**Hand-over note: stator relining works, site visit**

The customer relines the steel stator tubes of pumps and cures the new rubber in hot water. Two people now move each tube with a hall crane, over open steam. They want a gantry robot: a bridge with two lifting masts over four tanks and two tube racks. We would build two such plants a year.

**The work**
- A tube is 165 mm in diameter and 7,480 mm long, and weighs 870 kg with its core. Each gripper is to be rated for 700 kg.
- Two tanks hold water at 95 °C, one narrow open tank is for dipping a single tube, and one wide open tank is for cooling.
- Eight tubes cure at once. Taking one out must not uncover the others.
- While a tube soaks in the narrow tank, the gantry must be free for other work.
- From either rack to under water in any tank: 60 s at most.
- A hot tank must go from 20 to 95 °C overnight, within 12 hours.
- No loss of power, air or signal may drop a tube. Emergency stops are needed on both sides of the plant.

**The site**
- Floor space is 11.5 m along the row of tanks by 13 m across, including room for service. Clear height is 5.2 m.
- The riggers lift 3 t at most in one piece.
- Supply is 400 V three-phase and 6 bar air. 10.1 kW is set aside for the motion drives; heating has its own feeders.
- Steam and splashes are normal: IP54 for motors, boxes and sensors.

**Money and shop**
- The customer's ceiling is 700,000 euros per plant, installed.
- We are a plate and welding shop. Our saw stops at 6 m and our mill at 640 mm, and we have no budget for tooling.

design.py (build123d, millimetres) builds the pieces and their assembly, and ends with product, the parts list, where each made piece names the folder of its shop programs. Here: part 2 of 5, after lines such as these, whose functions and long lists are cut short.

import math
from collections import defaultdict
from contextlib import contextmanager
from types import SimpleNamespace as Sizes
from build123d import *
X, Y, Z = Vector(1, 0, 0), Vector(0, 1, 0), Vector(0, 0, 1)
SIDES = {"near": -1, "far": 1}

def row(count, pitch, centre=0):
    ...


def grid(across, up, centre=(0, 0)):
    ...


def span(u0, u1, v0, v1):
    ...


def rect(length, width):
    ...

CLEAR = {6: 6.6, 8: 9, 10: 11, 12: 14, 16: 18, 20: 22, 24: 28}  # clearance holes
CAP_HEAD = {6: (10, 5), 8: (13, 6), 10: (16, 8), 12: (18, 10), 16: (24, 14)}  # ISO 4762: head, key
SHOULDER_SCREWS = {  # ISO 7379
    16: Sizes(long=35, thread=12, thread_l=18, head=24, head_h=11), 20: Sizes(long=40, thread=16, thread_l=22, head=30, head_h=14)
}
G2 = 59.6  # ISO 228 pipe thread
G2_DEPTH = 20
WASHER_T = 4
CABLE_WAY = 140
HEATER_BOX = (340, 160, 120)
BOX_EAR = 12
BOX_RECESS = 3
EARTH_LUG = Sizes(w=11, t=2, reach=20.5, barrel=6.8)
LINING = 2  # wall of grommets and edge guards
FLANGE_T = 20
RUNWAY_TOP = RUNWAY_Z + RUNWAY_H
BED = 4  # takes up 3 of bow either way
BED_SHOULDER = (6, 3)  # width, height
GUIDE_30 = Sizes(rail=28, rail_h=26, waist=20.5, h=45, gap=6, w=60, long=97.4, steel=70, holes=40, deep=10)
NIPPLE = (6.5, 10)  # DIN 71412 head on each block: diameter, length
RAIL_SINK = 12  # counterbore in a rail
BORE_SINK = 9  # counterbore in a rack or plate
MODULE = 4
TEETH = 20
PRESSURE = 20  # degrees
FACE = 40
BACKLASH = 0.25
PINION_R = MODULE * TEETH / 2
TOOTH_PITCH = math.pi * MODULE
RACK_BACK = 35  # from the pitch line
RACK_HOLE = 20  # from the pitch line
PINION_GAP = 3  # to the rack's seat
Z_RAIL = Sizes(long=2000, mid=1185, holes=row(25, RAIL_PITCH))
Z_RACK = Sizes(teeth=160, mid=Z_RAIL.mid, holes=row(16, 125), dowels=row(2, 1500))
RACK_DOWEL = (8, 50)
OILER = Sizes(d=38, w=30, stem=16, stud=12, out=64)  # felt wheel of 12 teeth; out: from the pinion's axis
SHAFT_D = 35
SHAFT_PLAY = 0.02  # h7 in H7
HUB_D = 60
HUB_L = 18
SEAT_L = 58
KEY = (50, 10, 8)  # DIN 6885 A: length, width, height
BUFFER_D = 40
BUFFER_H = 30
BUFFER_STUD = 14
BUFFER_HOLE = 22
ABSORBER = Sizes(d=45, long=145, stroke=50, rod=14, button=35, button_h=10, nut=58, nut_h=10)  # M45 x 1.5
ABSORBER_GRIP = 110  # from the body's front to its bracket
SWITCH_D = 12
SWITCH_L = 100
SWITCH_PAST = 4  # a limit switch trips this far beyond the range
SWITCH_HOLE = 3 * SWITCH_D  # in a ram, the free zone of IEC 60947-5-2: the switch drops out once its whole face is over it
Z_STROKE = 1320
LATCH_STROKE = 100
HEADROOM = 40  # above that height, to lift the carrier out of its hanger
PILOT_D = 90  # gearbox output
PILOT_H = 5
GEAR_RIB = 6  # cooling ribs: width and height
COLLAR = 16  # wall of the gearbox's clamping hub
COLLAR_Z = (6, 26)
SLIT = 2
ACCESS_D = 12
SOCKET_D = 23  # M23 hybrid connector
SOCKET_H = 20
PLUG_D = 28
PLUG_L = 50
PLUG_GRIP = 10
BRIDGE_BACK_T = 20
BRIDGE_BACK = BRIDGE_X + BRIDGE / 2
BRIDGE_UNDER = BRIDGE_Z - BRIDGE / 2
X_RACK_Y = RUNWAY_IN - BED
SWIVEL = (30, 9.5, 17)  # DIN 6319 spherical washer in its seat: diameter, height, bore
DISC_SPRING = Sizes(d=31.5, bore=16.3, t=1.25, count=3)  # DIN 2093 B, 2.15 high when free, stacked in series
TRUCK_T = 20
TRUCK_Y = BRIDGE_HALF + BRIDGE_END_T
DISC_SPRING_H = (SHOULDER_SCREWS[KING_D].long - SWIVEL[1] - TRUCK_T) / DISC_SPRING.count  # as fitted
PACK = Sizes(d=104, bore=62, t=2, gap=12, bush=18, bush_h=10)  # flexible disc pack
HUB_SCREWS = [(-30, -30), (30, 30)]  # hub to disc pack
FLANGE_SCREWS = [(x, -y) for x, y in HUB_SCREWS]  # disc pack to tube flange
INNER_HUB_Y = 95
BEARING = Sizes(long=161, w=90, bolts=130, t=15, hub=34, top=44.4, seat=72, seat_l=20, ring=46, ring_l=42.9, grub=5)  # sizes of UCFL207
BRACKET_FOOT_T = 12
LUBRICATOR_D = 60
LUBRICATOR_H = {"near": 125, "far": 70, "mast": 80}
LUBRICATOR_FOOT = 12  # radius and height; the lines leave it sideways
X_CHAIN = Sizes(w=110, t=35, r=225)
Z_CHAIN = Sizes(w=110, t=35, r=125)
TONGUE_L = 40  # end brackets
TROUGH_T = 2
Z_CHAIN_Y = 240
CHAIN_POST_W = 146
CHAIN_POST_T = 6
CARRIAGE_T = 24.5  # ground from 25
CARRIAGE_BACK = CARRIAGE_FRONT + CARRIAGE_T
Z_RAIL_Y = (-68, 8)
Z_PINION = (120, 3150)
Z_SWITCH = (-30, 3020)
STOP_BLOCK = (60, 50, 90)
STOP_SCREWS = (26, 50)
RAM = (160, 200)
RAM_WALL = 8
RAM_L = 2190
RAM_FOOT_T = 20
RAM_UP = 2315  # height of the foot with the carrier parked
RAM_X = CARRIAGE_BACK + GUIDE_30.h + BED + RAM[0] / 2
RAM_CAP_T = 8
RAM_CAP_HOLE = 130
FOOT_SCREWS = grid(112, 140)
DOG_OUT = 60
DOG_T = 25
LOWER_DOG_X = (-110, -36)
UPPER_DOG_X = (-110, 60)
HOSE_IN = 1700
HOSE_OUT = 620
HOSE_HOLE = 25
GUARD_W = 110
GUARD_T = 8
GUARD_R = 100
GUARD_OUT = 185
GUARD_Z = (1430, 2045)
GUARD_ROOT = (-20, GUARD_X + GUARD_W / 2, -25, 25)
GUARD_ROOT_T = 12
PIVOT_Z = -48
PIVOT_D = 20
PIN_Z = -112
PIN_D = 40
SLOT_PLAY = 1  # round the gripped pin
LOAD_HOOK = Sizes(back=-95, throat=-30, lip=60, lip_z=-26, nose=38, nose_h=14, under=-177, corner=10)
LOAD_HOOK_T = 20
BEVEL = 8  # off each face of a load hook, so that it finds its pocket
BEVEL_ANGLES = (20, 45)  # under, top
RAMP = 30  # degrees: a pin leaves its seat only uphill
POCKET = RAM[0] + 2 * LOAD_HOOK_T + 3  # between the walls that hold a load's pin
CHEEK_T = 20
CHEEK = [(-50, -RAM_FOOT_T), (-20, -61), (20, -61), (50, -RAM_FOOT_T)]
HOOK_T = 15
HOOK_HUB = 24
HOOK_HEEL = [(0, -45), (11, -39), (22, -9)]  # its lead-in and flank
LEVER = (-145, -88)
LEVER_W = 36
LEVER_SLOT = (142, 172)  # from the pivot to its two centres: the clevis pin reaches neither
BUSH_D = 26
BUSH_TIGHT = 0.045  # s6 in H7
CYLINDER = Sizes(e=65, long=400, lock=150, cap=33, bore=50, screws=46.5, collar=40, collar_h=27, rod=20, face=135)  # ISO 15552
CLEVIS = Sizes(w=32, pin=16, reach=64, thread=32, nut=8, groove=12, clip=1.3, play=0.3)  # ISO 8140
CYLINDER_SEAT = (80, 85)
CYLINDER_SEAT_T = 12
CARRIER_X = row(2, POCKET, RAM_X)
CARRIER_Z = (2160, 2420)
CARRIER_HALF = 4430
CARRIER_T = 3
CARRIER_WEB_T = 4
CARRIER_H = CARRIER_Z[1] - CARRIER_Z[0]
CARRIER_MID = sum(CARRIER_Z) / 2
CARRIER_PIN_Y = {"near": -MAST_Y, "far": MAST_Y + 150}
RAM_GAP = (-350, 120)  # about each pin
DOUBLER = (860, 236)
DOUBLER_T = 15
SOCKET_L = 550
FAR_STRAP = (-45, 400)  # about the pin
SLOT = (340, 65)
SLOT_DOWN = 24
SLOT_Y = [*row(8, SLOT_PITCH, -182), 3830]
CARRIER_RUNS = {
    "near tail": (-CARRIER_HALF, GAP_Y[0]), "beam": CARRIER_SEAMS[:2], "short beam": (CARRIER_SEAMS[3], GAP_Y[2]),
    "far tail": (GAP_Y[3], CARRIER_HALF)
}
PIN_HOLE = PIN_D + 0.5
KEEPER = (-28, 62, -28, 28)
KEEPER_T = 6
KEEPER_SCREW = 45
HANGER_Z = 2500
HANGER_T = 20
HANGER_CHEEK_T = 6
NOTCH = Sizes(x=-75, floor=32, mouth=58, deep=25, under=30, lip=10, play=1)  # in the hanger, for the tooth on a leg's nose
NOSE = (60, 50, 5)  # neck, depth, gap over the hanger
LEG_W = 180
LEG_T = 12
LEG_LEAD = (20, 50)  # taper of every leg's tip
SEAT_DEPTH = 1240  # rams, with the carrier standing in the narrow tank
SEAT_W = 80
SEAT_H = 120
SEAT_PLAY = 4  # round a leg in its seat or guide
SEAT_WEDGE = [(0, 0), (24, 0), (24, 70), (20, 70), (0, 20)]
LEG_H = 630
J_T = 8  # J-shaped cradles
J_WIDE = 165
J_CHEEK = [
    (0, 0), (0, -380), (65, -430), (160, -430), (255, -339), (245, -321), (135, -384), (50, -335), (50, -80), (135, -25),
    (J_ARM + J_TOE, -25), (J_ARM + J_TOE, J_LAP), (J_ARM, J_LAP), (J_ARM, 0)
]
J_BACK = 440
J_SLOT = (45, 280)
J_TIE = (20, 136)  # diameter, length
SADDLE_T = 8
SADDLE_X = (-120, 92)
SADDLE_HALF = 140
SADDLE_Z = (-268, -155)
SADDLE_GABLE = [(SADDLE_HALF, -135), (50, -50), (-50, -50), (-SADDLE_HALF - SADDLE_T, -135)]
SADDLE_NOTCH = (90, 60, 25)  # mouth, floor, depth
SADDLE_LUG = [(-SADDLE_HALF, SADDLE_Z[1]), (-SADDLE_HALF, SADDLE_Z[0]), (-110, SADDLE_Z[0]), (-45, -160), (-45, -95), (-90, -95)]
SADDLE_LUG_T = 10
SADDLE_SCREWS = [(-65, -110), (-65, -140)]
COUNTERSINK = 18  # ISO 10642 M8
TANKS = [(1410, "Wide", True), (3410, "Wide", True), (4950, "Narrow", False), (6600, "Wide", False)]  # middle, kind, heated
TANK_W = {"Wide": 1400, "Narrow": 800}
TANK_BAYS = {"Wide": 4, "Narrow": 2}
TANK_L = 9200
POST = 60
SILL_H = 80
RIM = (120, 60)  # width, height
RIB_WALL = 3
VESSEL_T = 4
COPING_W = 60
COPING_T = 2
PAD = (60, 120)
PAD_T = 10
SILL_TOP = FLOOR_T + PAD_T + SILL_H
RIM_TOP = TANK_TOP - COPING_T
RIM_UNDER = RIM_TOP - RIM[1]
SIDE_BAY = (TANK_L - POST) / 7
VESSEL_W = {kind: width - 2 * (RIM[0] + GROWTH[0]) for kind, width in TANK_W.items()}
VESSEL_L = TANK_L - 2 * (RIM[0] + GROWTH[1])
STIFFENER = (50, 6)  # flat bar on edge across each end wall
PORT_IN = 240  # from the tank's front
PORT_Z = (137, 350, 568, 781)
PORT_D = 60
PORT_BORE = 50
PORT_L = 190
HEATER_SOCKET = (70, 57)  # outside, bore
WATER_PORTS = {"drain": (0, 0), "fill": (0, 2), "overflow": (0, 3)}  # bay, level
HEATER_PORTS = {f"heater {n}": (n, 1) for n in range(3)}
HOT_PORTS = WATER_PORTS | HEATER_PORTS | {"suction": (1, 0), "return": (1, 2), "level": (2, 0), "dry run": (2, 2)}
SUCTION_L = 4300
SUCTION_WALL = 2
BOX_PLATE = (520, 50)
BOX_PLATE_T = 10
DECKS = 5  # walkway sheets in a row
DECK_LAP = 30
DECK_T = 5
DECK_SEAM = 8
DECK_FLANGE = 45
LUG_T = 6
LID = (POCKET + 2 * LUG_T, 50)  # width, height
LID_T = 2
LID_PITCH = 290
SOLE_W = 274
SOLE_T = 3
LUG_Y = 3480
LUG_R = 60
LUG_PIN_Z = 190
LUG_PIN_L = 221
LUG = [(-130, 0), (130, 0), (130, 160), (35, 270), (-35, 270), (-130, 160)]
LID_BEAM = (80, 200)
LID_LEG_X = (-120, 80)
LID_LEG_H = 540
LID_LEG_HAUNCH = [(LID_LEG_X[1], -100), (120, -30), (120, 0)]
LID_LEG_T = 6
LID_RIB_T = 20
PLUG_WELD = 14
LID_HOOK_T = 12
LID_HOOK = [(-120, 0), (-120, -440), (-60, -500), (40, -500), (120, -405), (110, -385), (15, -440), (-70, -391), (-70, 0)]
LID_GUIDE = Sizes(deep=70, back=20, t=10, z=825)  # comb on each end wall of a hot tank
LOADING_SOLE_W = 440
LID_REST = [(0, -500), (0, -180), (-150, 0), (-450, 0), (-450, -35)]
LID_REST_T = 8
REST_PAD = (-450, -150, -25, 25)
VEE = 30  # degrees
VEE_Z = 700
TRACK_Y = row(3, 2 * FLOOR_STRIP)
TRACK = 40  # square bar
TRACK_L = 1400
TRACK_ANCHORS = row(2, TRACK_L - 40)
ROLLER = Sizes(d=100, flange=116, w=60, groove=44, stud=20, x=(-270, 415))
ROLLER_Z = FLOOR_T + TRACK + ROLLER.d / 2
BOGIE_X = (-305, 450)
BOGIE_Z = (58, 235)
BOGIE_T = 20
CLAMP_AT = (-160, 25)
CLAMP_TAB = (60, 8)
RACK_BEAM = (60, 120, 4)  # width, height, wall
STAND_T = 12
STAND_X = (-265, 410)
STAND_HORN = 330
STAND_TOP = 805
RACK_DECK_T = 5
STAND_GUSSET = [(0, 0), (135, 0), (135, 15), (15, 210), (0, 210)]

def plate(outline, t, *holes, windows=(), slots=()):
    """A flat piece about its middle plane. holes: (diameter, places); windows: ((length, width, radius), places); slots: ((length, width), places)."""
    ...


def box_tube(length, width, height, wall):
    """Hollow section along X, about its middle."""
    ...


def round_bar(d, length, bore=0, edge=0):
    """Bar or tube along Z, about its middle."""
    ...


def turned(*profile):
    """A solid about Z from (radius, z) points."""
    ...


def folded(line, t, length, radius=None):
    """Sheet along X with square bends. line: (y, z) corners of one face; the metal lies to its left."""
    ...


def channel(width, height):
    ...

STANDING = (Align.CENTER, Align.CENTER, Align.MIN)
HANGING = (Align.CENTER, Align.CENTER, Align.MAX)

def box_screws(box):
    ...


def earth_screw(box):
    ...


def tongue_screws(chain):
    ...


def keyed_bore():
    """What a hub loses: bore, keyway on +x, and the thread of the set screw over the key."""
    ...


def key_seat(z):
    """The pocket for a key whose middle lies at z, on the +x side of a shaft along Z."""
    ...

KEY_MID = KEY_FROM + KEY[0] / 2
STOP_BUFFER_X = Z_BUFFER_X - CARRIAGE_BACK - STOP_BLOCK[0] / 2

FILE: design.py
def make_lift_stop():
    with BuildPart() as block:
        Box(*STOP_BLOCK)
        with Locations(*[Location((0, y, z), (0, 90, 0)) for y, z in grid(*STOP_SCREWS)]):
            Hole(CLEAR[10] / 2)
        for s in SIDES.values():
            with Locations(Location((STOP_BUFFER_X, 0, s * STOP_BLOCK[2] / 2), (90 - 90 * s, 0, 0))):
                Hole(4, BUFFER_HOLE)
    return block.part


RACK_LINE = Z_PINION[0] - PINION_R - RACK_HOLE
RAM_DOWELS = [(RACK_LINE, Z_RACK.mid + z) for z in Z_RACK.dowels]
RAM_HOLES = {
    8: [(y, Z_RAIL.mid + z) for y in Z_RAIL_Y for z in Z_RAIL.holes] + [(RACK_LINE, Z_RACK.mid + z) for z in Z_RACK.holes] + RAM_DOWELS,
    SWITCH_HOLE: [
        (Z_SWITCH[0], z) for z in row(2, Z_STROKE + SWITCH_HOLE - SWITCH_D + 2 * SWITCH_PAST, Z_SWITCH[1] - RAM_UP - HEADROOM + Z_STROKE / 2)
    ],
}


def make_ram_tube():
    with BuildPart() as tube:
        with BuildSketch(Plane.XY.offset(RAM_FOOT_T)):
            RectangleRounded(*RAM, 2 * RAM_WALL)
            RectangleRounded(RAM[0] - 2 * RAM_WALL, RAM[1] - 2 * RAM_WALL, RAM_WALL, mode=Mode.SUBTRACT)
        extrude(amount=RAM_L - RAM_FOOT_T)
        with BuildSketch(Plane.YZ.offset(-RAM[0] / 2)):
            for d, spots in RAM_HOLES.items():
                with Locations(*spots):
                    Circle(d / 2)
        extrude(amount=RAM_WALL, mode=Mode.SUBTRACT)
        with Locations(Location((0, RAM[1] / 2, HOSE_IN), (-90, 0, 0)), Location((0, -RAM[1] / 2, HOSE_OUT), (90, 0, 0))):
            Hole(HOSE_HOLE / 2, RAM_WALL)
    return tube.part


def make_ram_foot():
    return plate(rect(*RAM), RAM_FOOT_T, (16, FOOT_SCREWS))


def make_ram_cap():
    return plate(rect(RAM[0] - 10, RAM[1] - 10), RAM_CAP_T, (RAM_CAP_HOLE, [(0, 0)]))


def make_lower_dog():
    return plate(span(*LOWER_DOG_X, -DOG_OUT, 0), DOG_T)


def make_upper_dog():
    """Catches the ram at the bottom of its stroke."""
    return plate(
        [(UPPER_DOG_X[0], 0), (UPPER_DOG_X[0], -DOG_OUT), (LOWER_DOG_X[1], -DOG_OUT), (UPPER_DOG_X[1], -DOG_T), (UPPER_DOG_X[1], 0)], DOG_T
    )


def make_cylinder_seat():
    edge = -RAM[1] / 2 - LEVER[0]
    return plate(
        span(-CYLINDER_SEAT[0] / 2, CYLINDER_SEAT[0] / 2, edge - CYLINDER_SEAT[1], edge), CYLINDER_SEAT_T,
        (CYLINDER.collar + 0.5, [(0, 0)]), (CLEAR[8], grid(CYLINDER.screws, CYLINDER.screws))
    )


Z_CHAIN_X = CARRIAGE_BACK + CHAIN_POST_T + Z_CHAIN.t / 2
CHAIN_ARM_X = Z_CHAIN_X + 2 * Z_CHAIN.r + Z_CHAIN.t / 2 + CHAIN_POST_T - RAM_X
CHAIN_ARM_LINE = [(0, RAM[1] / 2), (CHAIN_ARM_X, RAM[1] / 2), (CHAIN_ARM_X, Z_CHAIN_Y + CHAIN_POST_W / 2 + 4)]


def make_chain_arm():
    with BuildPart() as arm:
        add(folded(CHAIN_ARM_LINE, CHAIN_POST_T, 2 * TONGUE_L))
        with Locations(*[Location((0, CHAIN_ARM_X, Z_CHAIN_Y + y), (-90, 0, 0)) for y in tongue_screws(Z_CHAIN)]):
            Hole(CLEAR[6] / 2, CHAIN_POST_T)
    return arm.part


GUARD_LINE = [(GUARD_ROOT_T, 0), (GUARD_OUT, 0), (GUARD_OUT, GUARD_Z[1] - GUARD_Z[0])]


def make_hose_guard():
    return folded(GUARD_LINE, GUARD_T, GUARD_W, GUARD_R)


def make_guard_root():
    return plate(span(*GUARD_ROOT), GUARD_ROOT_T)


def make_gripper_flange():
    return plate(rect(*RAM), RAM_FOOT_T, (CLEAR[16], FOOT_SCREWS))


def make_load_hook():
    """Two stand wide apart and fill a load's pocket, so its pin neither cocks nor slides. They are fixed: no command drops a load."""
    h, r, middle = LOAD_HOOK, (PIN_D + SLOT_PLAY) / 2, Vector(0, PIN_Z + SLOT_PLAY / 2)
    foot, crest = middle + Vector(0, -r).rotate(Axis.Z, RAMP), PIN_Z - PIN_D / 2 + h.nose_h
    brow = (foot.X + (crest - foot.Y) / math.tan(math.radians(RAMP)), crest)
    (low, high), half = (BEVEL / math.tan(math.radians(angle)) for angle in BEVEL_ANGLES), LOAD_HOOK_T / 2
    face = [(0, half - BEVEL), (-high, half), (h.under + low, half), (h.under, half - BEVEL)]
    with BuildPart() as hook:
        with BuildSketch() as side:
            with BuildLine():
                Polyline(
                    middle - X * r, (h.throat, h.lip_z), (h.lip, h.lip_z), (h.lip, 0), (h.back, 0), (h.back, h.under), (h.nose, h.under),
                    (h.nose, crest), brow, foot
                )
                ThreePointArc(foot, middle - Y * r, middle - X * r)
            make_face()
            fillet([*side.vertices().group_by(Axis.Y)[0], side.vertices().sort_by_distance((h.throat, h.lip_z))[0]], h.corner)
        extrude(amount=half, both=True)
        with BuildSketch(Plane.YZ):
            Polygon(*face, *[(v, -w) for v, w in face[::-1]], align=None)
        extrude(amount=RAM[1], both=True, mode=Mode.INTERSECT)
        with Locations(*[(u, v, half) for u, v in SADDLE_SCREWS]):
            CounterSinkHole(CLEAR[8] / 2, COUNTERSINK / 2, counter_sink_angle=90)
    return hook.part


def gripper_cheek(pivot):
    with BuildPart() as cheek:
        with BuildSketch():
            Polygon(*CHEEK, align=None)
            with Locations((0, PIVOT_Z)):
                Circle(HOOK_HUB)
        extrude(amount=CHEEK_T / 2, both=True)
        with Locations((0, PIVOT_Z)):
            Hole(pivot / 2)
    return cheek.part


def make_front_gripper_cheek():
    return gripper_cheek(PIVOT_D)


def make_rear_gripper_cheek():
    return gripper_cheek(16)


def make_latch_hook():
    """About its pivot, closed. Its heel stands on dead centre over the pin and keeps it down; it shuts only on a pin that is seated."""
    inner, outer = (Vector(LEVER).normalized() * reach for reach in LEVER_SLOT)
    with BuildPart() as hook:
        with BuildSketch():
            Circle(PIVOT_Z - PIN_Z - (PIN_D + SLOT_PLAY) / 2)
            Polygon((0, 0), LEVER, *HOOK_HEEL, align=None, mode=Mode.INTERSECT)
            Circle(HOOK_HUB)
            SlotCenterPoint(outer / 2, outer, LEVER_W)
            SlotCenterPoint((inner + outer) / 2, outer, CLEVIS.pin + 0.3, mode=Mode.SUBTRACT)
        extrude(amount=HOOK_T / 2, both=True)
        Hole(BUSH_D / 2)
    return hook.part


# ---------------------------------------------------------------- Open carrier and saddle

CARRIER_LINE = channel(CARRIER_H, CARRIER_X[1] - CARRIER_X[0])


def carrier_channel(name):
    """x along the bridge from the run's middle, y up, z toward the web."""
    start, end = CARRIER_RUNS[name]
    with BuildPart() as beam:
        add(folded(CARRIER_LINE, CARRIER_T, end - start))
        for y in SLOT_Y:
            if start < y < end:
                with BuildSketch():
                    with Locations((y - (start + end) / 2, -SLOT_DOWN)):
                        SlotOverall(*SLOT)
                extrude(amount=CARRIER_T, mode=Mode.SUBTRACT)
    return beam.part


def make_carrier_beam():
    return carrier_channel("beam")


def make_carrier_short_beam():
    return carrier_channel("short beam")


def make_carrier_near_tail():
    return carrier_channel("near tail")


def make_carrier_far_tail():
    return carrier_channel("far tail")


CARRIER_PIN_V = RAM_UP + PIN_Z - CARRIER_MID
CARRIER_PIN_X = (CARRIER_X[0] - J_T - 2, CARRIER_X[1] + CARRIER_WEB_T + DOUBLER_T)


def make_carrier_web():
    return plate(rect(2 * CARRIER_HALF, CARRIER_H), CARRIER_WEB_T, (PIN_HOLE, [(y, CARRIER_PIN_V) for y in CARRIER_PIN_Y.values()]))


def make_carrier_doubler():
    return plate(
        rect(*DOUBLER), DOUBLER_T, (PIN_HOLE, [(-sum(RAM_GAP) / 2, CARRIER_PIN_V)]),
        (8, [(-sum(RAM_GAP) / 2, CARRIER_PIN_V + KEEPER_SCREW)])
    )


def make_carrier_strap():
    return plate(rect(SOCKET_L, DOUBLER[1]), J_T, (PIN_HOLE, [(-sum(RAM_GAP) / 2, CARRIER_PIN_V)]))


def make_carrier_far_strap():
    """About the pin. It leaves the gap open where the ram's rails and rack pass."""
    slot = (SLOT_Y[-1] - CARRIER_PIN_Y["far"], -SLOT_DOWN)
    return plate(span(*FAR_STRAP, *row(2, DOUBLER[1])), J_T, (PIN_HOLE, [(0, CARRIER_PIN_V)]), slots=[(SLOT, [slot])])


def make_carrier_bulkhead():
    return plate(rect(POCKET, CARRIER_H), CARRIER_T)


def notch_line(play=0):
    """From the rear down, along the floor and up to the front; z as in the assembly."""
    mouth, floor = NOTCH.mouth / 2 - play, NOTCH.floor / 2 - play
    return [(NOTCH.x + u, HANGER_Z + v) for u, v in ((mouth, NOTCH.deep), (floor, 0), (-floor, 0), (-mouth, NOTCH.deep))]


LEDGE = (BRIDGE_BACK - BRIDGE_BACK_T, NOTCH.x + NOTCH.mouth / 2 + NOTCH.lip, HANGER_Z - NOTCH.under, HANGER_Z + NOTCH.deep)


def make_carrier_hanger():
    """Under the bridge. While the far ram is away, the empty carrier's far tooth stands in its notch, and leaves it only upward."""
    (back, tip, low, high), top = LEDGE, BRIDGE_UNDER - BRACKET_FOOT_T
    return plate([(back - 180, top), (back - 40, low), (tip, low), (tip, high), *notch_line(), (back, high), (back, top)], HANGER_T)


def make_hanger_cheek():
    """One on each side makes a pocket of the notch."""
    return plate(span(*LEDGE), HANGER_CHEEK_T)


LEG_X = (CARRIER_X[0], CARRIER_X[0] + LEG_W)
SEAT_LINE = channel(LEG_X[1] - LEG_X[0] + SEAT_PLAY + 2 * J_T, SEAT_H)
SEAT_POST_Z = (SILL_TOP + VESSEL_T, CARRIER_Z[1] - LEG_H - SEAT_DEPTH - J_T)


def make_carrier_seat():
    """In each end of the narrow tank: the carrier stands in these, and the grippers are then free for the lids."""
    return folded(SEAT_LINE, J_T, SEAT_W)


def make_seat_wedge():
    """Two in the near seat set the carrier lengthwise."""
    return plate(SEAT_WEDGE, LEG_T)


def make_seat_post():
    return box_tube(SEAT_POST_Z[1] - SEAT_POST_Z[0], *RIM, RIB_WALL)


def make_carrier_pin():
    return round_bar(PIN_D, CARRIER_PIN_X[1] - CARRIER_PIN_X[0])


def make_pin_keeper():
    return plate(span(*KEEPER), KEEPER_T, (CLEAR[8], [(KEEPER_SCREW, 0)]))


def leg_tip(x0, x1, length):
    u, v = LEG_LEAD
    return [(x0, v - length), (x0 + u, -length), (x1 - u, -length), (x1, v - length)]


def make_carrier_leg():
    tooth, back = [(x, z - CARRIER_Z[1]) for x, z in notch_line(NOTCH.play)[::-1]], CARRIER_X[1] + CARRIER_WEB_T
    under = tooth[0][1] + NOSE[2]
    nose = [(LEG_X[0] + NOSE[0], under + NOSE[1]), (tooth[0][0], under + NOSE[1]), *tooth, (tooth[-1][0], under), (LEG_X[0], under)]
    return plate([*leg_tip(*LEG_X, LEG_H), (LEG_X[1], -CARRIER_H - LEG_LEAD[1]), (back, -CARRIER_H), (back, 0), *nose], LEG_T)


def make_cradle_cheek():
    return plate(J_CHEEK, J_T)


def make_cradle_back():
    return plate(rect(J_WIDE, J_BACK), J_T, slots=[(J_SLOT, [(0, 0)])])


def make_cradle_tie():
    return round_bar(*J_TIE)


def make_saddle_front():
    return plate([(SADDLE_GABLE[-1][0], SADDLE_Z[0]), (SADDLE_HALF, SADDLE_Z[0]), *SADDLE_GABLE], SADDLE_T)


def make_saddle_lug():
    return plate(SADDLE_LUG, SADDLE_LUG_T, (8, SADDLE_SCREWS))


def make_saddle_tine():
    """The notch clears the latch's lever."""
    corners, (mouth, floor, deep), top = span(*SADDLE_X, *SADDLE_Z), SADDLE_NOTCH, SADDLE_Z[1]
    return plate([*corners[:3], (mouth / 2, top), (floor / 2, top - deep), (-floor / 2, top - deep), (-mouth / 2, top), corners[3]], SADDLE_T)


# ---------------------------------------------------------------- Tanks and lids

WALL_Z = (SILL_TOP + VESSEL_T, RIM_TOP)
POST_L, POST_Z = RIM_UNDER - SILL_TOP, (SILL_TOP + RIM_UNDER) / 2
PANEL_Y, PANEL_Z = row(7, SIDE_BAY), row(2, (POST_L + SILL_H) / 2, POST_Z)
DECK_SPANS = [(a + TANK_W[p] / 2 - DECK_LAP, b - TANK_W[q] / 2 + DECK_LAP) for (a, p, _), (b, q, _) in zip(TANKS, TANKS[1:])]


def bay(kind):
    return (TANK_W[kind] - POST) / TANK_BAYS[kind]


def ports(kind, heated=False):
    listed = HOT_PORTS if heated else WATER_PORTS
    return {use: (PORT_IN - TANK_W[kind] / 2 + n * bay(kind), PORT_Z[level]) for use, (n, level) in listed.items()}


def bath_width(kind):
    return VESSEL_W[kind] - 2 * VESSEL_T


def make_levelling_pad():
    """Shimmed level on site."""
    return plate(rect(*PAD), PAD_T)


def make_box_plate():
    return plate(rect(*BOX_PLATE), BOX_PLATE_T, (6, [(u, 0) for u in (*box_screws(HEATER_BOX), earth_screw(HEATER_BOX))]))


def make_tank_sill():
    return box_tube(TANK_L / 2, POST, SILL_H, RIB_WALL)


def make_wide_bearer():
    return box_tube(TANK_W["Wide"] - 2 * POST, POST, SILL_H, RIB_WALL)


def make_narrow_bearer():
    return box_tube(TANK_W["Narrow"] - 2 * POST, POST, SILL_H, RIB_WALL)


def make_tank_post():
    return box_tube(POST_L, POST, POST, RIB_WALL)


def make_wide_rib():
    return box_tube(bay("Wide") - POST, POST, SILL_H, RIB_WALL)


def make_narrow_rib():
    return box_tube(bay("Narrow") - POST, POST, SILL_H, RIB_WALL)


def make_side_rib():
    return box_tube(SIDE_BAY - POST, POST, SILL_H, RIB_WALL)


def make_side_rim():
    return box_tube(TANK_L / 2, *RIM, RIB_WALL)


def make_wide_end_rim():
    return box_tube(TANK_W["Wide"] - 2 * RIM[0], *RIM, RIB_WALL)


def make_narrow_end_rim():
    return box_tube(TANK_W["Narrow"] - 2 * RIM[0], *RIM, RIB_WALL)


def make_wide_tank_bottom():
    return plate(rect(VESSEL_W["Wide"], VESSEL_L), VESSEL_T)


def make_narrow_tank_bottom():
    return plate(rect(VESSEL_W["Narrow"], VESSEL_L), VESSEL_T)


def make_tank_side_wall():
    return plate(span(-VESSEL_L / 2, VESSEL_L / 2, *WALL_Z), VESSEL_T)


def end_wall(kind, holes=()):
    bores = [(HEATER_SOCKET[0] if use in HEATER_PORTS else PORT_D, [holes[use]]) for use in holes]
    return plate(span(*row(2, bath_width(kind)), *WALL_Z), VESSEL_T, *bores)


def make_wide_end_wall():
    return end_wall("Wide")


def make_wide_port_wall():
    return end_wall("Wide", ports("Wide"))


def make_hot_port_wall():
    return end_wall("Wide", ports("Wide", heated=True))


def make_narrow_end_wall():
    return end_wall("Narrow")


def make_narrow_port_wall():
    return end_wall("Narrow", ports("Narrow"))


def make_wide_stiffener():
    return plate(rect(bath_width("Wide"), STIFFENER[0]), STIFFENER[1])


def make_narrow_stiffener():
    return plate(rect(bath_width("Narrow"), STIFFENER[0]), STIFFENER[1])


def make_side_coping():
    """Welded to the vessel, it lies loose on the rim and covers the gap."""
    return plate(rect(VESSEL_L + 2 * (COPING_W - VESSEL_T), COPING_W), COPING_T)


def make_wide_end_coping():
    return plate(rect(bath_width("Wide"), COPING_W), COPING_T)


def make_narrow_end_coping():
    return plate(rect(bath_width("Narrow"), COPING_W), COPING_T)


LID_SLOTS = row(4, LID_PITCH)

def make_lid_guide():
    """y = 0 lies on the end wall. Each notch takes a lid's leg long before its sole comes down between its neighbours."""
    corners, g = span(*row(2, bath_width("Wide")), 0, LID_GUIDE.deep), LID_GUIDE
    flanks = [row(2, LID_LEG_X[1] - LID_LEG_X[0] + SEAT_PLAY, x + sum(LID_LEG_X) / 2) for x in LID_SLOTS[::-1]]
    notches = [p for x0, x1 in flanks for p in ((x1, g.deep), (x1, g.back), (x0, g.back), (x0, g.deep))]
    return plate([*corners[:3], *notches, corners[3]], g.t)


PORT_THREAD, PORT_RELIEF = 26, (55.5, 6)
SOCKET_RELIEF, MOUTH = 60.5, PORT_L - G2_DEPTH


def make_heater_socket():
    """Weld-in boss with an inside G2 thread and a face for the heater's gasket."""
    (r, bore), neck = (d / 2 for d in HEATER_SOCKET), MOUTH - PORT_THREAD
    return turned(
        (bore, 0), (r, 0), (r, MOUTH), (G2 / 2, MOUTH), (G2 / 2, neck), (SOCKET_RELIEF / 2, neck), (SOCKET_RELIEF / 2, neck - PORT_RELIEF[1]),
        (bore, neck - PORT_RELIEF[1])
    )


def make_tank_port():
    """Weld-in nipple with a G2 thread on its outer end."""
    r, neck = PORT_BORE / 2, PORT_L - PORT_THREAD
    return turned(
        (r, 0), (PORT_D / 2, 0), (PORT_D / 2, neck - PORT_RELIEF[1]), (PORT_RELIEF[0] / 2, neck - PORT_RELIEF[1]),
        (PORT_RELIEF[0] / 2, neck), (G2 / 2, neck), (G2 / 2, PORT_L - 2), (G2 / 2 - 2, PORT_L), (r, PORT_L)
    )


PIPE_FOOT_T = PORT_Z[0] - PORT_D / 2 - WALL_Z[0]


def make_suction_pipe():
    """Two lengths lead to the tank's other end, so that the pump moves the whole bath past the heaters."""
    return round_bar(PORT_D, SUCTION_L, PORT_D - 2 * SUCTION_WALL)


def make_pipe_foot():
    return plate(rect(PORT_D, PORT_D), PIPE_FOOT_T)


DECK_LINE = channel(TANK_L / DECKS - DECK_SEAM, DECK_FLANGE)


def walkway(k):
    """Drawn upside down. Its folded ends stiffen it and keep it between the rims."""
    width = DECK_SPANS[k][1] - DECK_SPANS[k][0]
    with BuildPart() as sheet:
        add(folded(DECK_LINE, DECK_T, width - 2 * DECK_LAP - DECK_SEAM))
        Box(width, TANK_L / DECKS - DECK_SEAM - 8 * DECK_T, DECK_T, align=STANDING)
    return sheet.part


def make_front_walkway():
    return walkway(0)


def make_middle_walkway():
    return walkway(1)


def make_rear_walkway():
    return walkway(2)


def make_lid_sole():
    return plate(rect(SOLE_W, TANK_L), SOLE_T)


def make_loading_lid_sole():
    """Too wide for a slot of the hot tanks: this lid serves the wide open tank."""
    return plate(rect(LOADING_SOLE_W, TANK_L), SOLE_T)


LUG_LINE = [(0, 0), (LID[0] / 2, 0), (LID[0] / 2, LUG[3][1])]


def make_lid_top():
    """Cold-rolled channel in two lengths, as the brake is too short."""
    with BuildPart() as top:
        with BuildSketch(Plane.YZ):
            Rectangle(LID[0], LID[1] - SOLE_T, align=(Align.CENTER, Align.MIN))
            with Locations((0, LID_T)):
                Rectangle(LID[0] - 2 * LID_T, LID[1], align=(Align.CENTER, Align.MIN), mode=Mode.SUBTRACT)
        extrude(amount=TANK_L / 4, both=True)
        with Locations(Location((LUG_Y - TANK_L / 4, 0, LID[1] / 2), (90, 0, 0))):  # plug welds to the rib
            Hole(PLUG_WELD / 2)
    return top.part


LID_RIB = (LID[0] - 2 * LID_T, LID[1] - SOLE_T - LID_T)


def make_lid_rib():
    """Leads the load from the beam under the sole to the lug on the top."""
    return plate(rect(*LID_RIB), LID_RIB_T)


def make_lid_lug():
    """One half of a lug; two stand foot to foot."""
    with BuildPart() as lug:
        add(folded(LUG_LINE, LUG_T, 2 * LUG[1][0]))
        with BuildSketch(Plane.XZ) as gable:
            Polygon(*LUG, align=None)
            fillet(gable.vertices().sort_by(Axis.Y)[2:], LUG_R)
            with Locations((0, LUG_PIN_Z)):
                Circle(PIN_D / 2, mode=Mode.SUBTRACT)
        extrude(amount=LID[0], both=True, mode=Mode.INTERSECT)
    return lug.part


def make_lug_pin():
    return round_bar(PIN_D, LUG_PIN_L)


def make_lid_beam():
    return box_tube(CARRIER_HALF, *LID_BEAM, RIB_WALL)


def make_lid_hook():
    return plate(LID_HOOK, LID_HOOK_T)


def make_lid_leg():
    return plate([(LID_LEG_X[0], 0), *leg_tip(*LID_LEG_X, LID_LEG_H), *LID_LEG_HAUNCH], LID_LEG_T)


def make_lid_rest_pad():
    return plate(span(*REST_PAD), LID_REST_T)


def make_lid_rest():
    return plate(LID_REST, LID_REST_T)


# ---------------------------------------------------------------- Tube racks

STAND_Z = BOGIE_Z[1] + RACK_DECK_T
RACK_BEAM_L = TRACK_Y[2] - BOGIE_T


def make_floor_track():
    with BuildPart() as bar:
        Box(TRACK_L, TRACK, TRACK)
        with Locations(*[(x, 0) for x in TRACK_ANCHORS]):
            Hole(CLEAR[16] / 2)
    return bar.part


def make_bogie_plate():
    """Its tab reaches down beside the track, for the screw that clamps the rack in place."""
    corners, (x0, x1) = span(*BOGIE_X, *BOGIE_Z), row(2, CLAMP_TAB[0], CLAMP_AT[0])
    tab = [(x0, BOGIE_Z[0]), (x0, CLAMP_TAB[1]), (x1, CLAMP_TAB[1]), (x1, BOGIE_Z[0])]
    return plate([corners[0], *tab, *corners[1:]], BOGIE_T, (ROLLER.stud, [(x, ROLLER_Z) for x in ROLLER.x]), (12, [CLAMP_AT]))


def make_trolley_beam():
    return box_tube(RACK_BEAM_L, *RACK_BEAM)


def make_trolley_deck():
    return plate(span(*BOGIE_X, TRACK_Y[0], TRACK_Y[2]), RACK_DECK_T)


def make_tube_stand():
    lip = (STAND_TOP - VEE_Z) / math.tan(math.radians(VEE))
    return plate(
        [
            (STAND_X[0], STAND_Z), (STAND_X[1], STAND_Z), (STAND_HORN, STAND_TOP), (lip, STAND_TOP), (0, VEE_Z), (-lip, STAND_TOP),
            (STAND_X[0], STAND_TOP)
        ],
        STAND_T
    )


def make_stand_gusset():
    return plate(STAND_GUSSET, STAND_T)


# ---------------------------------------------------------------- Bought parts


def make_cap_screw(d, length):
    head, key = CAP_HEAD[d]
    with BuildPart() as screw:
        Cylinder(head / 2, d, align=STANDING)
        Cylinder(d / 2, length, align=HANGING)
        with BuildSketch(Plane.XY.offset(d)):
            RegularPolygon(key / 2, 6, major_radius=False)
        extrude(amount=-0.55 * d, mode=Mode.SUBTRACT)
    return screw.part


def make_hexagon(flats, height, bore=0, shank=None):
    """A nut, or with a shank (diameter, length) a bolt."""
    with BuildPart() as part:
        with BuildSketch():
            RegularPolygon(flats / 2, 6, major_radius=False)
        extrude(amount=height)
        if shank:
            Cylinder(shank[0] / 2, shank[1], align=HANGING)
        else:
            Hole(bore / 2)
    return part.part


def make_countersunk_screw(d, length):
    with BuildPart() as screw:
        add(turned((0, 0), (0, -length), (d / 2, -length), (d / 2, (d - COUNTERSINK) / 2), (COUNTERSINK / 2, 0)))
        with BuildSketch():
            RegularPolygon(2.5, 6, major_radius=False)
        extrude(amount=-3, mode=Mode.SUBTRACT)
    return screw.part


def make_spherical_washer():
    r, h, bore = SWIVEL[0] / 2, SWIVEL[1], SWIVEL[2] / 2
    return turned((bore, 0), (r, 0), (r, h - 3.3), (r - 2, h - 3.3), (r, h - 1.3), (r, h), (bore, h))


def make_disc_spring():
    """A stack holds a truck on its swivel, and takes up the thickness of the plate as rolled."""
    r, h, bore, t = DISC_SPRING.d / 2, DISC_SPRING_H, DISC_SPRING.bore / 2, DISC_SPRING.t
    return turned((bore, h - t), (r - 1, 0), (r, 0), (r, t), (bore + 1, h), (bore, h))


def make_washer():
    return turned((12.5, 0), (22, 0), (22, WASHER_T), (12.5, WASHER_T))


def make_lock_nut():
    with BuildPart() as nut:
        add(make_hexagon(10, 5.2, 6))
        add(turned((3, 5.2), (4.7, 5.2), (4, 7), (3, 7)))
    return nut.part


def make_stud(d, length):
    return turned((0, 0), (0, -length), (d / 2 - 0.6, -length), (d / 2, 0.6 - length), (d / 2, 0))


def make_set_screw():
    with BuildPart() as screw:
        add(make_stud(8, 10))
        with BuildSketch():
            RegularPolygon(2, 6, major_radius=False)
        extrude(amount=-4, mode=Mode.SUBTRACT)
    return screw.part


def make_dowel(d, length):
    return turned((0, 0), (0.4 * d, 0), (d / 2, d / 10), (d / 2, length - d / 10), (0.4 * d, length), (0, length))


def make_key():
    with BuildPart() as key:
        with BuildSketch():
            SlotOverall(*KEY[:2])
        extrude(amount=KEY[2])
    return key.part


def rail_bar(guide, length, play=0):
    w, n, h = guide.rail / 2 + play, guide.waist / 2 + play, guide.rail_h
    half = [(w, -play), (w, h * 0.45), (n, h * 0.58), (n, h * 0.68), (w, h * 0.8), (w, h + play)]
    with BuildPart() as bar:
        with BuildSketch(Plane.YZ):
            Polygon(*half, *[(-y, z) for y, z in half[::-1]], align=None)
        extrude(amount=length / 2, both=True)
    return bar.part


def make_rail(guide, run):
    with BuildPart() as rail:
        add(rail_bar(guide, run.long))
        with Locations(*[(x, 0, guide.rail_h) for x in run.holes]):
            CounterBoreHole(CLEAR[8] / 2, 7, RAIL_SINK)
    return rail.part


def epoxy_bed(length, edges, holes):
    """It lies under z = 0, and its shoulder is cast against the edge on the -y side."""
    (back, front), (w, h) = edges, BED_SHOULDER
    with BuildPart() as bed:
        with BuildSketch(Plane.YZ):
            Polygon((front, 0), (back, 0), (back, h), (back - w, h), (back - w, -BED), (front, -BED), align=None)
        extrude(amount=length / 2, both=True)
        with Locations(*holes):
            Hole(CLEAR[8] / 2, BED)
    return bed.part


def make_rail_bed(guide, run):
    return epoxy_bed(run.long, row(2, guide.rail), [(x, 0) for x in run.holes])


def make_rack_bed(run):
    return epoxy_bed(run.teeth * TOOTH_PITCH, (-RACK_BACK, -1.25 * MODULE), [(x, -RACK_HOLE) for x in run.holes + run.dowels])


def nipple_place(guide):
    """The tip of a block's grease nipple."""
    return Location((guide.long / 2 + NIPPLE[1], 0, (guide.rail_h + guide.h) / 2), (0, 90, 0))


def make_guide_block(guide):
    with BuildPart() as block:
        with Locations((0, 0, guide.gap)):
            Box(guide.steel, guide.w, guide.h - guide.gap, align=STANDING)
            Box(guide.long, guide.w - 2, guide.h - guide.gap - 2, align=STANDING)  # end caps with wipers
        with Locations(nipple_place(guide)):
            Cylinder(NIPPLE[0] / 2, NIPPLE[1], align=HANGING)
        add(rail_bar(guide, guide.long, 0.05), mode=Mode.SUBTRACT)
        with Locations(*[(x, y, guide.h) for x, y in grid(guide.holes, guide.holes)]):
            Hole(4, guide.deep)
    return block.part


def make_rack(run):
    """Lies on its side on z = 0; the teeth point to +y from the pitch line y = 0, with a gap at x = 0."""
    slope, half = math.tan(math.radians(PRESSURE)), run.teeth * TOOTH_PITCH / 2
    root, tip = TOOTH_PITCH / 4 + 1.25 * MODULE * slope, TOOTH_PITCH / 4 - MODULE * slope
    teeth = [
        (x + u, v)
        for x in row(run.teeth, -TOOTH_PITCH)
        for u, v in ((root, -1.25 * MODULE), (tip, MODULE), (-tip, MODULE), (-root, -1.25 * MODULE))
    ]
    with BuildPart() as rack:
        extrude(
            Face(Wire.make_polygon([(-half, -RACK_BACK), (half, -RACK_BACK), (half, -1.25 * MODULE), *teeth, (-half, -1.25 * MODULE)])),
            FACE
        )
        with Locations(*[(x, -RACK_HOLE, FACE) for x in run.holes]):
            CounterBoreHole(CLEAR[8] / 2, 7, BORE_SINK, FACE)
        for x in run.dowels:
            with Locations((x, -RACK_HOLE, FACE)):
                Hole(RACK_DOWEL[0] / 2, FACE)
    return rack.part


def pinion_teeth(z):
    """The toothed body, from z up; a tooth points to +x."""
    base, root = PINION_R * math.cos(math.radians(PRESSURE)), PINION_R - 1.25 * MODULE

    def involute(r):
        angle = math.acos(base / max(r, base))
        return math.degrees(math.tan(angle) - angle)

    def flank(r, tooth, side):
        half = math.degrees((TOOTH_PITCH / 2 - BACKLASH) / 2 / PINION_R) + involute(PINION_R) - involute(r)
        return Vector(r, 0).rotate(Axis.Z, tooth * 360 / TEETH + side * half)

    radii = (base, base + 0.8, PINION_R, PINION_R + MODULE / 2, PINION_R + MODULE)
    with BuildPart() as pinion:
        with BuildSketch(Plane.XY.offset(z)):
            with BuildLine():
                for k in range(TEETH):
                    Spline(*[flank(r, k, -1) for r in radii])
                    Line(flank(radii[-1], k, -1), flank(radii[-1], k, 1))
                    Spline(*[flank(r, k, 1) for r in radii[::-1]])
                    Polyline(flank(base, k, 1), flank(root, k, 1), flank(root, k + 1, -1), flank(base, k + 1, -1))
            make_face()
        extrude(amount=FACE)
    return pinion.part


def make_pinion():
    """The hub stands on z = 0; the keyway points to +x."""
    with BuildPart() as pinion:
        add(pinion_teeth(HUB_L))
        Cylinder(HUB_D / 2, HUB_L, align=STANDING)
        add(keyed_bore(), mode=Mode.SUBTRACT)
    return pinion.part


def worm_place(gear):
    """The input's axis, with z = 0 on the motor flange and +z into the gearbox."""
    return Plane((gear.neck, gear.offset, -gear.w / 2), x_dir=-Y, z_dir=-X).location


def worm_body(gear, play=0):
    hub, end = gear.motor.shaft / 2 + 8 + play, gear.neck + gear.half - 15 + play
    hub_l, start, stop = gear.motor.shaft_l + 8 + play, gear.neck - 25 - play, gear.neck + 25 + play
    collar, low, high = gear.motor.shaft / 2 + COLLAR + play, COLLAR_Z[0] - play, COLLAR_Z[1] + play
    return turned(
        (0, low), (collar, low), (collar, high), (hub, high), (hub, hub_l), (gear.core + play, hub_l), (gear.core + play, start),
        (gear.worm + play, start), (gear.worm + play, stop), (gear.core + play, stop), (gear.core + play, end), (0, end)
    )


def clamp_place(motor):
    """Where the head of the screw across the input's slit bears."""
    return Location((-(motor.shaft + COLLAR - 1) / 2, -6, sum(COLLAR_Z) / 2), (90, 0, 0))


def access_place(motor):
    """The mouth of the hole through which the key reaches that screw."""
    return clamp_place(motor) * Pos(0, 0, motor.flange / 2 - 7)


SHOULDER_D, OUTPUT_SHOULDER = 45, CARRIAGE_T + GUIDE_30.h - PINION_GAP - SEAT_L


def make_gearbox(gear):
    """Seats on z = 0 with its pilot and output toward +z; the motor flange faces +x."""
    side, motor = math.copysign(1, gear.offset), gear.motor
    with BuildPart() as case:
        with BuildSketch():
            with Locations((0, side * gear.wheel / 2)):
                RectangleRounded(2 * gear.half, 2 * gear.half + gear.wheel, 14)
        extrude(amount=-gear.w)
        Cylinder((PILOT_D - 0.03) / 2, PILOT_H, align=STANDING)
        chamfer(case.edges().group_by(Axis.Z)[-1], 1)
        with BuildSketch(Plane(worm_place(gear))):
            RectangleRounded(motor.flange, motor.flange - 2, 8)
        extrude(amount=gear.neck - gear.half + 5)
        with Locations(*[(0, side * gear.wheel / 2, z) for z in row(5, gear.w / 6, -gear.w / 2)]):  # cooling ribs
            Box(2 * gear.half - 30, 2 * (gear.half + GEAR_RIB) + gear.wheel, GEAR_RIB)
        with Locations((0, 0, -gear.w)):  # bearing cover with its lip seal
            Cylinder(PILOT_D / 2, PILOT_H, align=HANGING)
        Hole(SHOULDER_D / 2 + 0.05)
        with Locations(*grid(gear.bolts, gear.bolts)):
            Hole(CLEAR[10] / 2)
        with Locations((0, 0, -gear.w / 2)):
            Cylinder(gear.wheel + 1, FACE + 0.1, mode=Mode.SUBTRACT)
        with Locations(worm_place(gear)):
            add(worm_body(gear, 0.05), mode=Mode.SUBTRACT)
            Cylinder(motor.pilot / 2, 4, align=STANDING, mode=Mode.SUBTRACT)
            Cylinder(motor.shaft / 2 + 5, COLLAR_Z[0], align=STANDING, mode=Mode.SUBTRACT)
            with Locations(access_place(motor)):
                Cylinder(ACCESS_D / 2, motor.flange / 2, align=HANGING, mode=Mode.SUBTRACT)
            with Locations(*grid(motor.bolts, motor.bolts)):
                Cylinder(motor.screw / 2, 2 * motor.screw, align=STANDING, mode=Mode.SUBTRACT)
    return case.part


def motor_shaft_end(motor):
    """The motor's shaft end with its key."""
    with BuildPart() as end:
        Cylinder(motor.shaft / 2, motor.shaft_l, align=STANDING)
        with Locations((motor.shaft / 2, 0, 6)):
            Box(6, round(motor.shaft / 3), motor.shaft_l - 6, align=STANDING)
    return end.part


def make_gearbox_input(gear):
    with BuildPart() as worm:
        add(worm_body(gear))
        add(motor_shaft_end(gear.motor), mode=Mode.SUBTRACT)
        Box(gear.motor.shaft + COLLAR, SLIT, gear.motor.shaft_l, align=(Align.MAX, Align.CENTER, Align.MIN), mode=Mode.SUBTRACT)
        with Locations(clamp_place(gear.motor)):
            Cylinder(5.5, 2 * COLLAR, align=STANDING, mode=Mode.SUBTRACT)
            Cylinder(CLEAR[6] / 2, 6, align=HANGING, mode=Mode.SUBTRACT)
            Hole(3)
    return worm.part


def make_access_plug():
    return turned(
        (0, -6), (ACCESS_D / 2 - 0.5, -6), (ACCESS_D / 2, -5), (ACCESS_D / 2, 0), (ACCESS_D / 2 + 2, 0), (ACCESS_D / 2 + 2, 1.5), (0, 1.5)
    )


def make_gearbox_output(gear, both_ends=False):
    r, big, wheel = (SHAFT_D - SHAFT_PLAY) / 2, SHOULDER_D / 2, row(2, FACE, -gear.w / 2)
    front = INNER_HUB_Y - gear.w / 2 if both_ends else OUTPUT_SHOULDER
    back = -gear.w - front if both_ends else 10 - gear.w
    tail = [(0, back - SEAT_L), (r - 1, back - SEAT_L), (r, back - SEAT_L + 1), (r, back)] if both_ends else [(0, back)]
    with BuildPart() as shaft:
        add(
            turned(
                *tail, (big, back), (big, wheel[0]), (gear.wheel, wheel[0]), (gear.wheel, wheel[1]), (big, wheel[1]), (big, front),
                (r, front), (r, front + SEAT_L - 1), (r - 1, front + SEAT_L), (0, front + SEAT_L)
            )
        )
        for z in (front + KEY_MID, back - KEY_MID)[: 1 + both_ends]:
            add(key_seat(z), mode=Mode.SUBTRACT)
    return shaft.part


def make_pinion_shaft(gear):
    """A hoist's output: the pinion is cut on the shaft, so no key carries the load."""
    big, back, front = SHOULDER_D / 2, 10 - gear.w, OUTPUT_SHOULDER + HUB_L
    with BuildPart() as shaft:
        add(turned((0, back), (big, back), (big, front), (0, front)))
        with Locations((0, 0, -gear.w / 2)):  # worm wheel
            Cylinder(gear.wheel, FACE)
        add(pinion_teeth(front))
    return shaft.part


def motor_case(motor, start, length):
    with BuildPart() as case:
        with BuildSketch(Plane.XY.offset(-start)) as section:
            Rectangle(motor.body, motor.body)
            chamfer(section.vertices(), motor.corner)
        extrude(amount=-length)
    return case.part


def make_servo_stator(motor):
    """The flange seats on z = 0; the shaft points to +z."""
    with BuildPart() as stator:
        add(motor_case(motor, 0, motor.stator))
        with BuildSketch():
            RectangleRounded(motor.flange, motor.flange - 2, 8)
        extrude(amount=-motor.flange_t)
        Cylinder((motor.pilot - 0.03) / 2, 3.5, align=STANDING)
        Hole(motor.shaft / 2 + 0.05)
        with Locations(*grid(motor.bolts, motor.bolts)):
            Hole(CLEAR[motor.screw] / 2)
        with Locations((0, 0, -motor.stator / 2)):
            Cylinder(motor.rotor / 2 + 0.5, 0.6 * motor.stator + 0.2, mode=Mode.SUBTRACT)
    return stator.part


def make_servo_rotor(motor):
    with BuildPart() as rotor:
        add(motor_shaft_end(motor))
        Cylinder(motor.shaft / 2, motor.stator + motor.brake + 15, align=HANGING)
        with Locations((0, 0, -motor.stator / 2)):
            Cylinder(motor.rotor / 2, 0.6 * motor.stator)
        with Locations((0, 0, -motor.stator - motor.brake / 2)):  # brake disc
            Cylinder(motor.rotor / 2, 8)
    return rotor.part


def make_servo_brake(motor):
    with BuildPart() as brake:
        add(motor_case(motor, motor.stator, motor.brake))
        with Locations((0, 0, -motor.stator - motor.brake / 2)):
            Cylinder(motor.rotor / 2 + 1, 8.6, mode=Mode.SUBTRACT)
            Hole(motor.shaft / 2 + 1)
    return brake.part


def socket_place(motor):
    """On the encoder's cap, looking out along +x."""
    return Location((motor.body / 2, 0, -motor.stator - motor.brake - motor.encoder / 2), (0, 90, 0))


def make_servo_encoder(motor):
    with BuildPart() as encoder:
        add(motor_case(motor, motor.stator + motor.brake, motor.encoder))
        chamfer(encoder.edges().group_by(Axis.Z)[0], 5)
        with Locations((0, 0, -motor.stator - motor.brake)):
            Hole(motor.shaft / 2 + 0.5, 16)
        with Locations(socket_place(motor)):
            Cylinder(SOCKET_D / 2, SOCKET_H, align=STANDING)
    return encoder.part


def make_servo_plug():
    return turned(
        (SOCKET_D / 2, 0), (PLUG_D / 2, 0), (PLUG_D / 2, PLUG_L - 15), (10, PLUG_L), (0, PLUG_L), (0, PLUG_GRIP), (SOCKET_D / 2, PLUG_GRIP)
    )


def make_disc_pack():
    """The hub lies under z = 0, the tube flange above the gap; each touches only its own two bushes."""
    with BuildPart() as pack:
        with Locations((0, 0, PACK.gap / 2)):
            add(round_bar(PACK.d, PACK.t, PACK.bore))
        for spots, z, bore in ((HUB_SCREWS, 0, 8), (FLANGE_SCREWS, PACK.gap - PACK.bush_h, 8.2)):
            with Locations(*[(x, y, z) for x, y in spots]):
                Cylinder(PACK.bush / 2, PACK.bush_h, align=STANDING)
                Hole(bore / 2)
    return pack.part


def make_bearing_housing():
    with BuildPart() as housing:
        with BuildSketch() as flange:
            ear = (BEARING.long - BEARING.bolts) / 2
            lean = math.degrees(math.acos((BEARING.w / 2 - ear) / (BEARING.bolts / 2)))
            a, b = Vector(BEARING.bolts / 2, 0) + Vector(ear, 0).rotate(Axis.Z, lean), Vector(BEARING.w / 2, 0).rotate(Axis.Z, lean)
            with BuildLine():
                for s in SIDES.values():
                    ThreePointArc((s * a.X, -s * a.Y), (s * BEARING.long / 2, 0), a * s)
                    Line(a * s, b * s)
                    ThreePointArc(b * s, (0, s * BEARING.w / 2), (-s * b.X, s * b.Y))
                    Line((-s * b.X, s * b.Y), (-s * a.X, s * a.Y))
            make_face()
        extrude(flange.sketch, amount=BEARING.t)
        Cylinder(BEARING.w / 2 - 1, BEARING.hub, align=STANDING)
        with Locations(Pos(0, 0, BEARING.hub - 9) * Rot(0, 0, 50) * Rot(0, 90, 0)):  # grease nipple
            Cylinder(3, BEARING.w / 2 + 8, align=STANDING)
        Hole(BEARING.seat / 2 - 2)
        with Locations((0, 0, BEARING.hub / 2)):
            Cylinder(BEARING.seat / 2, BEARING.seat_l, mode=Mode.SUBTRACT)
        with Locations(*[(x, 0) for x in row(2, BEARING.bolts)]):
            Hole(CLEAR[12] / 2)
    return housing.part


def make_bearing_outer_ring():
    """With its seals."""
    with BuildPart() as ring:
        with Locations((0, 0, BEARING.hub / 2)):
            Cylinder(BEARING.seat / 2, BEARING.seat_l)
            Cylinder(BEARING.ring / 2 + 6.05, 12.1, mode=Mode.SUBTRACT)  # ball track
            Hole(BEARING.ring / 2 + 0.05)
    return ring.part


def make_bearing_inner_ring():
    with BuildPart() as ring:
        with Locations((0, 0, BEARING.top)):
            Cylinder(BEARING.ring / 2, BEARING.ring_l, align=HANGING)
        with Locations((0, 0, BEARING.hub / 2)):  # row of balls
            Cylinder(BEARING.ring / 2 + 6, 12)
        Hole(SHAFT_D / 2)
        with Locations(Location((0, 0, BEARING.top - BEARING.grub), (0, 90, 0))):
            Cylinder(4, BEARING.ring, align=STANDING, mode=Mode.SUBTRACT)
    return ring.part


def make_latch_cylinder():
    """The front face seats on z = 0 and the rod points down; rod lock, barrel and valve stand above it."""
    c = CYLINDER
    with BuildPart() as body:
        with BuildSketch():
            RectangleRounded(c.e - 4, c.e - 4, 10)
        extrude(amount=c.long)
        for start, length in ((0, c.lock + c.cap), (c.long - 2 * c.cap, 2 * c.cap)):
            with BuildSketch(Plane.XY.offset(start)):
                RectangleRounded(c.e, c.e, 6)
            extrude(amount=length)
        Cylinder(c.collar / 2, c.collar_h, align=HANGING)
        with Locations((0, 0, c.lock + c.cap)):
            Cylinder(c.bore / 2, LATCH_STROKE + 40, align=STANDING, mode=Mode.SUBTRACT)
            Cylinder(c.rod / 2 + 0.05, c.long, align=HANGING, mode=Mode.SUBTRACT)
        with Locations(*grid(c.screws, c.screws)):
            Cylinder(4, 16, align=STANDING, mode=Mode.SUBTRACT)
    return body.part


ROD_END = PIVOT_Z + LEVER[1] + CLEVIS.reach + CLEVIS.nut - CYLINDER.face


def make_latch_rod():
    """Drawn fully out."""
    r, piston = CYLINDER.rod / 2, CYLINDER.lock + CYLINDER.cap + 0.1
    return turned(
        (0, ROD_END - CLEVIS.thread), (8, ROD_END - CLEVIS.thread), (8, ROD_END), (r, ROD_END), (r, piston),
        (CYLINDER.bore / 2 - 0.05, piston), (CYLINDER.bore / 2 - 0.05, piston + 39.8), (0, piston + 39.8)
    )


def make_rod_clevis():
    """About its pin, which lies along X."""
    with BuildPart() as fork:
        with Locations((0, 0, CLEVIS.reach)):
            Box(CLEVIS.w, CLEVIS.w, CLEVIS.reach + 19, align=HANGING)
            Hole(8, CLEVIS.reach - CLEVIS.w)
        Box(CLEVIS.pin, CLEVIS.w, 2 * CLEVIS.w, mode=Mode.SUBTRACT)
        Cylinder(CLEVIS.pin / 2, CLEVIS.w, rotation=(0, 90, 0), mode=Mode.SUBTRACT)
    return fork.part


def make_clevis_pin():
    """Its head bears on z = 0."""
    r, neck, start = (CLEVIS.pin - 0.05) / 2, CLEVIS.groove / 2, -CLEVIS.w - CLEVIS.play
    stop = start - CLEVIS.clip - 0.05
    return turned(
        (0, 3), (0, stop - 3), (r - 1, stop - 3), (r, stop - 2), (r, stop), (neck, stop), (neck, start), (r, start), (r, 0), (11, 0),
        (11, 3)
    )


def make_clevis_clip():
    with BuildPart() as clip:
        with BuildSketch():
            Circle(11.5)
            Circle(CLEVIS.groove / 2, mode=Mode.SUBTRACT)
            Rectangle(CLEVIS.groove, 10.2, align=(Align.MIN, Align.CENTER), mode=Mode.SUBTRACT)
        extrude(amount=CLEVIS.clip)
    return clip.part


def make_shoulder_screw(d):
    """The shoulder seats on z = 0."""
    size, r = SHOULDER_SCREWS[d], (d - 0.04) / 2
    top = size.long + size.head_h
    with BuildPart() as screw:
        add(
            turned(
                (0, -size.thread_l), (size.thread / 2, -size.thread_l), (size.thread / 2, 0), (r, 0), (r, size.long), (size.head / 2, size.long),
                (size.head / 2, top), (0, top)
            )
        )
        with BuildSketch(Plane.XY.offset(top)):
            RegularPolygon(d / 4, 6, major_radius=False)
        extrude(amount=-0.45 * d, mode=Mode.SUBTRACT)
    return screw.part


def make_hook_bush():
    return round_bar(BUSH_D + BUSH_TIGHT, HOOK_T, PIVOT_D, 0.5)


def make_buffer(d=BUFFER_D, stud=8):
    return turned(
        (0, -BUFFER_STUD), (stud / 2, -BUFFER_STUD), (stud / 2, 0), (d / 2, 0), (d / 2, BUFFER_H - 4), (d / 2 - 4, BUFFER_H), (0, BUFFER_H)
    )


ABSORBER_OUT = ABSORBER_GRIP + ABSORBER.stroke + ABSORBER.button_h


def make_shock_absorber():
    """Its bracket lies under z = 0."""
    a, back, neck = ABSORBER, ABSORBER_GRIP - ABSORBER.long, ABSORBER_GRIP + ABSORBER.stroke
    return turned(
        (0, back), (a.d / 2, back), (a.d / 2, ABSORBER_GRIP), (a.rod / 2, ABSORBER_GRIP), (a.rod / 2, neck), (a.button / 2, neck),
        (a.button / 2, ABSORBER_OUT), (0, ABSORBER_OUT)
    )


OILER_REACH = {"Travel": X_RACK_Y - PINION_GAP - TRUCK_Y - TRUCK_T, "Mast": GUIDE_30.h - PINION_GAP}


def make_oiler(reach):
    """Its stem seats on z = 0."""
    o, stem = OILER, reach - OILER.w
    return turned((0, -o.stud), (4, -o.stud), (4, 0), (o.stem / 2, 0), (o.stem / 2, stem), (o.d / 2, stem), (o.d / 2, reach), (0, reach))


def make_limit_switch():
    """Its sensing face lies on z = 0."""
    return make_stud(SWITCH_D, SWITCH_L)


def make_lubricator(name):
    r, h, foot = LUBRICATOR_D / 2, LUBRICATOR_H[name], LUBRICATOR_FOOT
    return turned((0, -12), (5, -12), (5, 0), (foot, 0), (foot, foot), (r, 35), (r, h - 6), (r - 6, h), (0, h))


def make_enclosure(size, button=False):
    """Its back seats on z = 0, with a fixing ear at each end."""
    with BuildPart() as box:
        with BuildSketch():
            RectangleRounded(*size[:2], 6)
        extrude(amount=size[2])
        Box(size[0] + 4 * BOX_EAR, 30, 4, align=STANDING)
        with Locations(*[(x, 0) for x in box_screws(size)]):
            Hole(CLEAR[6] / 2)
        Box(size[0] - 2 * BOX_EAR, size[1] - 2 * BOX_EAR, BOX_RECESS, align=STANDING, mode=Mode.SUBTRACT)  # inside the rim it stands on
        if button:
            with Locations((0, 0, size[2])):
                add(turned((0, 0), (15, 0), (15, 20), (20, 20), (20, 34), (14, 39), (0, 39)))
    return box.part


def make_earth_lug():
    """The wire leaves along +x."""
    lug = EARTH_LUG
    with BuildPart() as terminal:
        with BuildSketch():
            SlotCenterPoint((lug.reach / 5, 0), (0, 0), lug.w)
        extrude(amount=lug.t)
        Hole(3.2)
        with Locations(Location((lug.reach, 0, lug.barrel / 2 + 0.1), (0, 90, 0))):
            Cylinder(lug.barrel / 2, lug.reach / 2, align=HANGING)
    return terminal.part


def make_grommet(hole, wall):
    """The wall lies under z = 0."""
    bore, r, lip = hole / 2 - LINING, hole / 2, hole / 2 + LINING
    return turned(
        (bore, LINING), (lip, LINING), (lip, 0), (r, 0), (r, -wall), (r + LINING / 2, -wall), (r, -wall - LINING), (bore, -wall - LINING)
    )


def make_cable_way_guard():
    return round_bar(CABLE_WAY, FLANGE_T, CABLE_WAY - 2 * LINING)


def make_edge_guard(window, wall, lip=LINING):
    """Lines a window in a wall that lies under z = 0."""
    length, width, radius = window
    with BuildPart() as guard:
        for more, height, mode in ((0, -wall, Mode.ADD), (lip, LINING, Mode.ADD), (-LINING, wall + LINING, Mode.SUBTRACT)):
            with BuildSketch():
                RectangleRounded(length + 2 * more, width + 2 * more, radius + more)
            extrude(amount=height, both=mode == Mode.SUBTRACT, mode=mode)
    return guard.part


def chain_path(chain, *moves):
    """The middle line from the fixed end along +x: straight runs and bends (degrees) in turn."""
    with BuildLine() as path:
        last = Line((0, 0), (moves[0], 0))
        for angle, run in zip(moves[1::2], moves[2::2]):
            bend = JernArc(last @ 1, last % 1, chain.r, angle)
            last = Line(bend @ 1, bend @ 1 + (bend % 1) * run)
    return path.wire()


X_CHAIN_Z = RUNWAY_TOP + TROUGH_T + X_CHAIN.t / 2
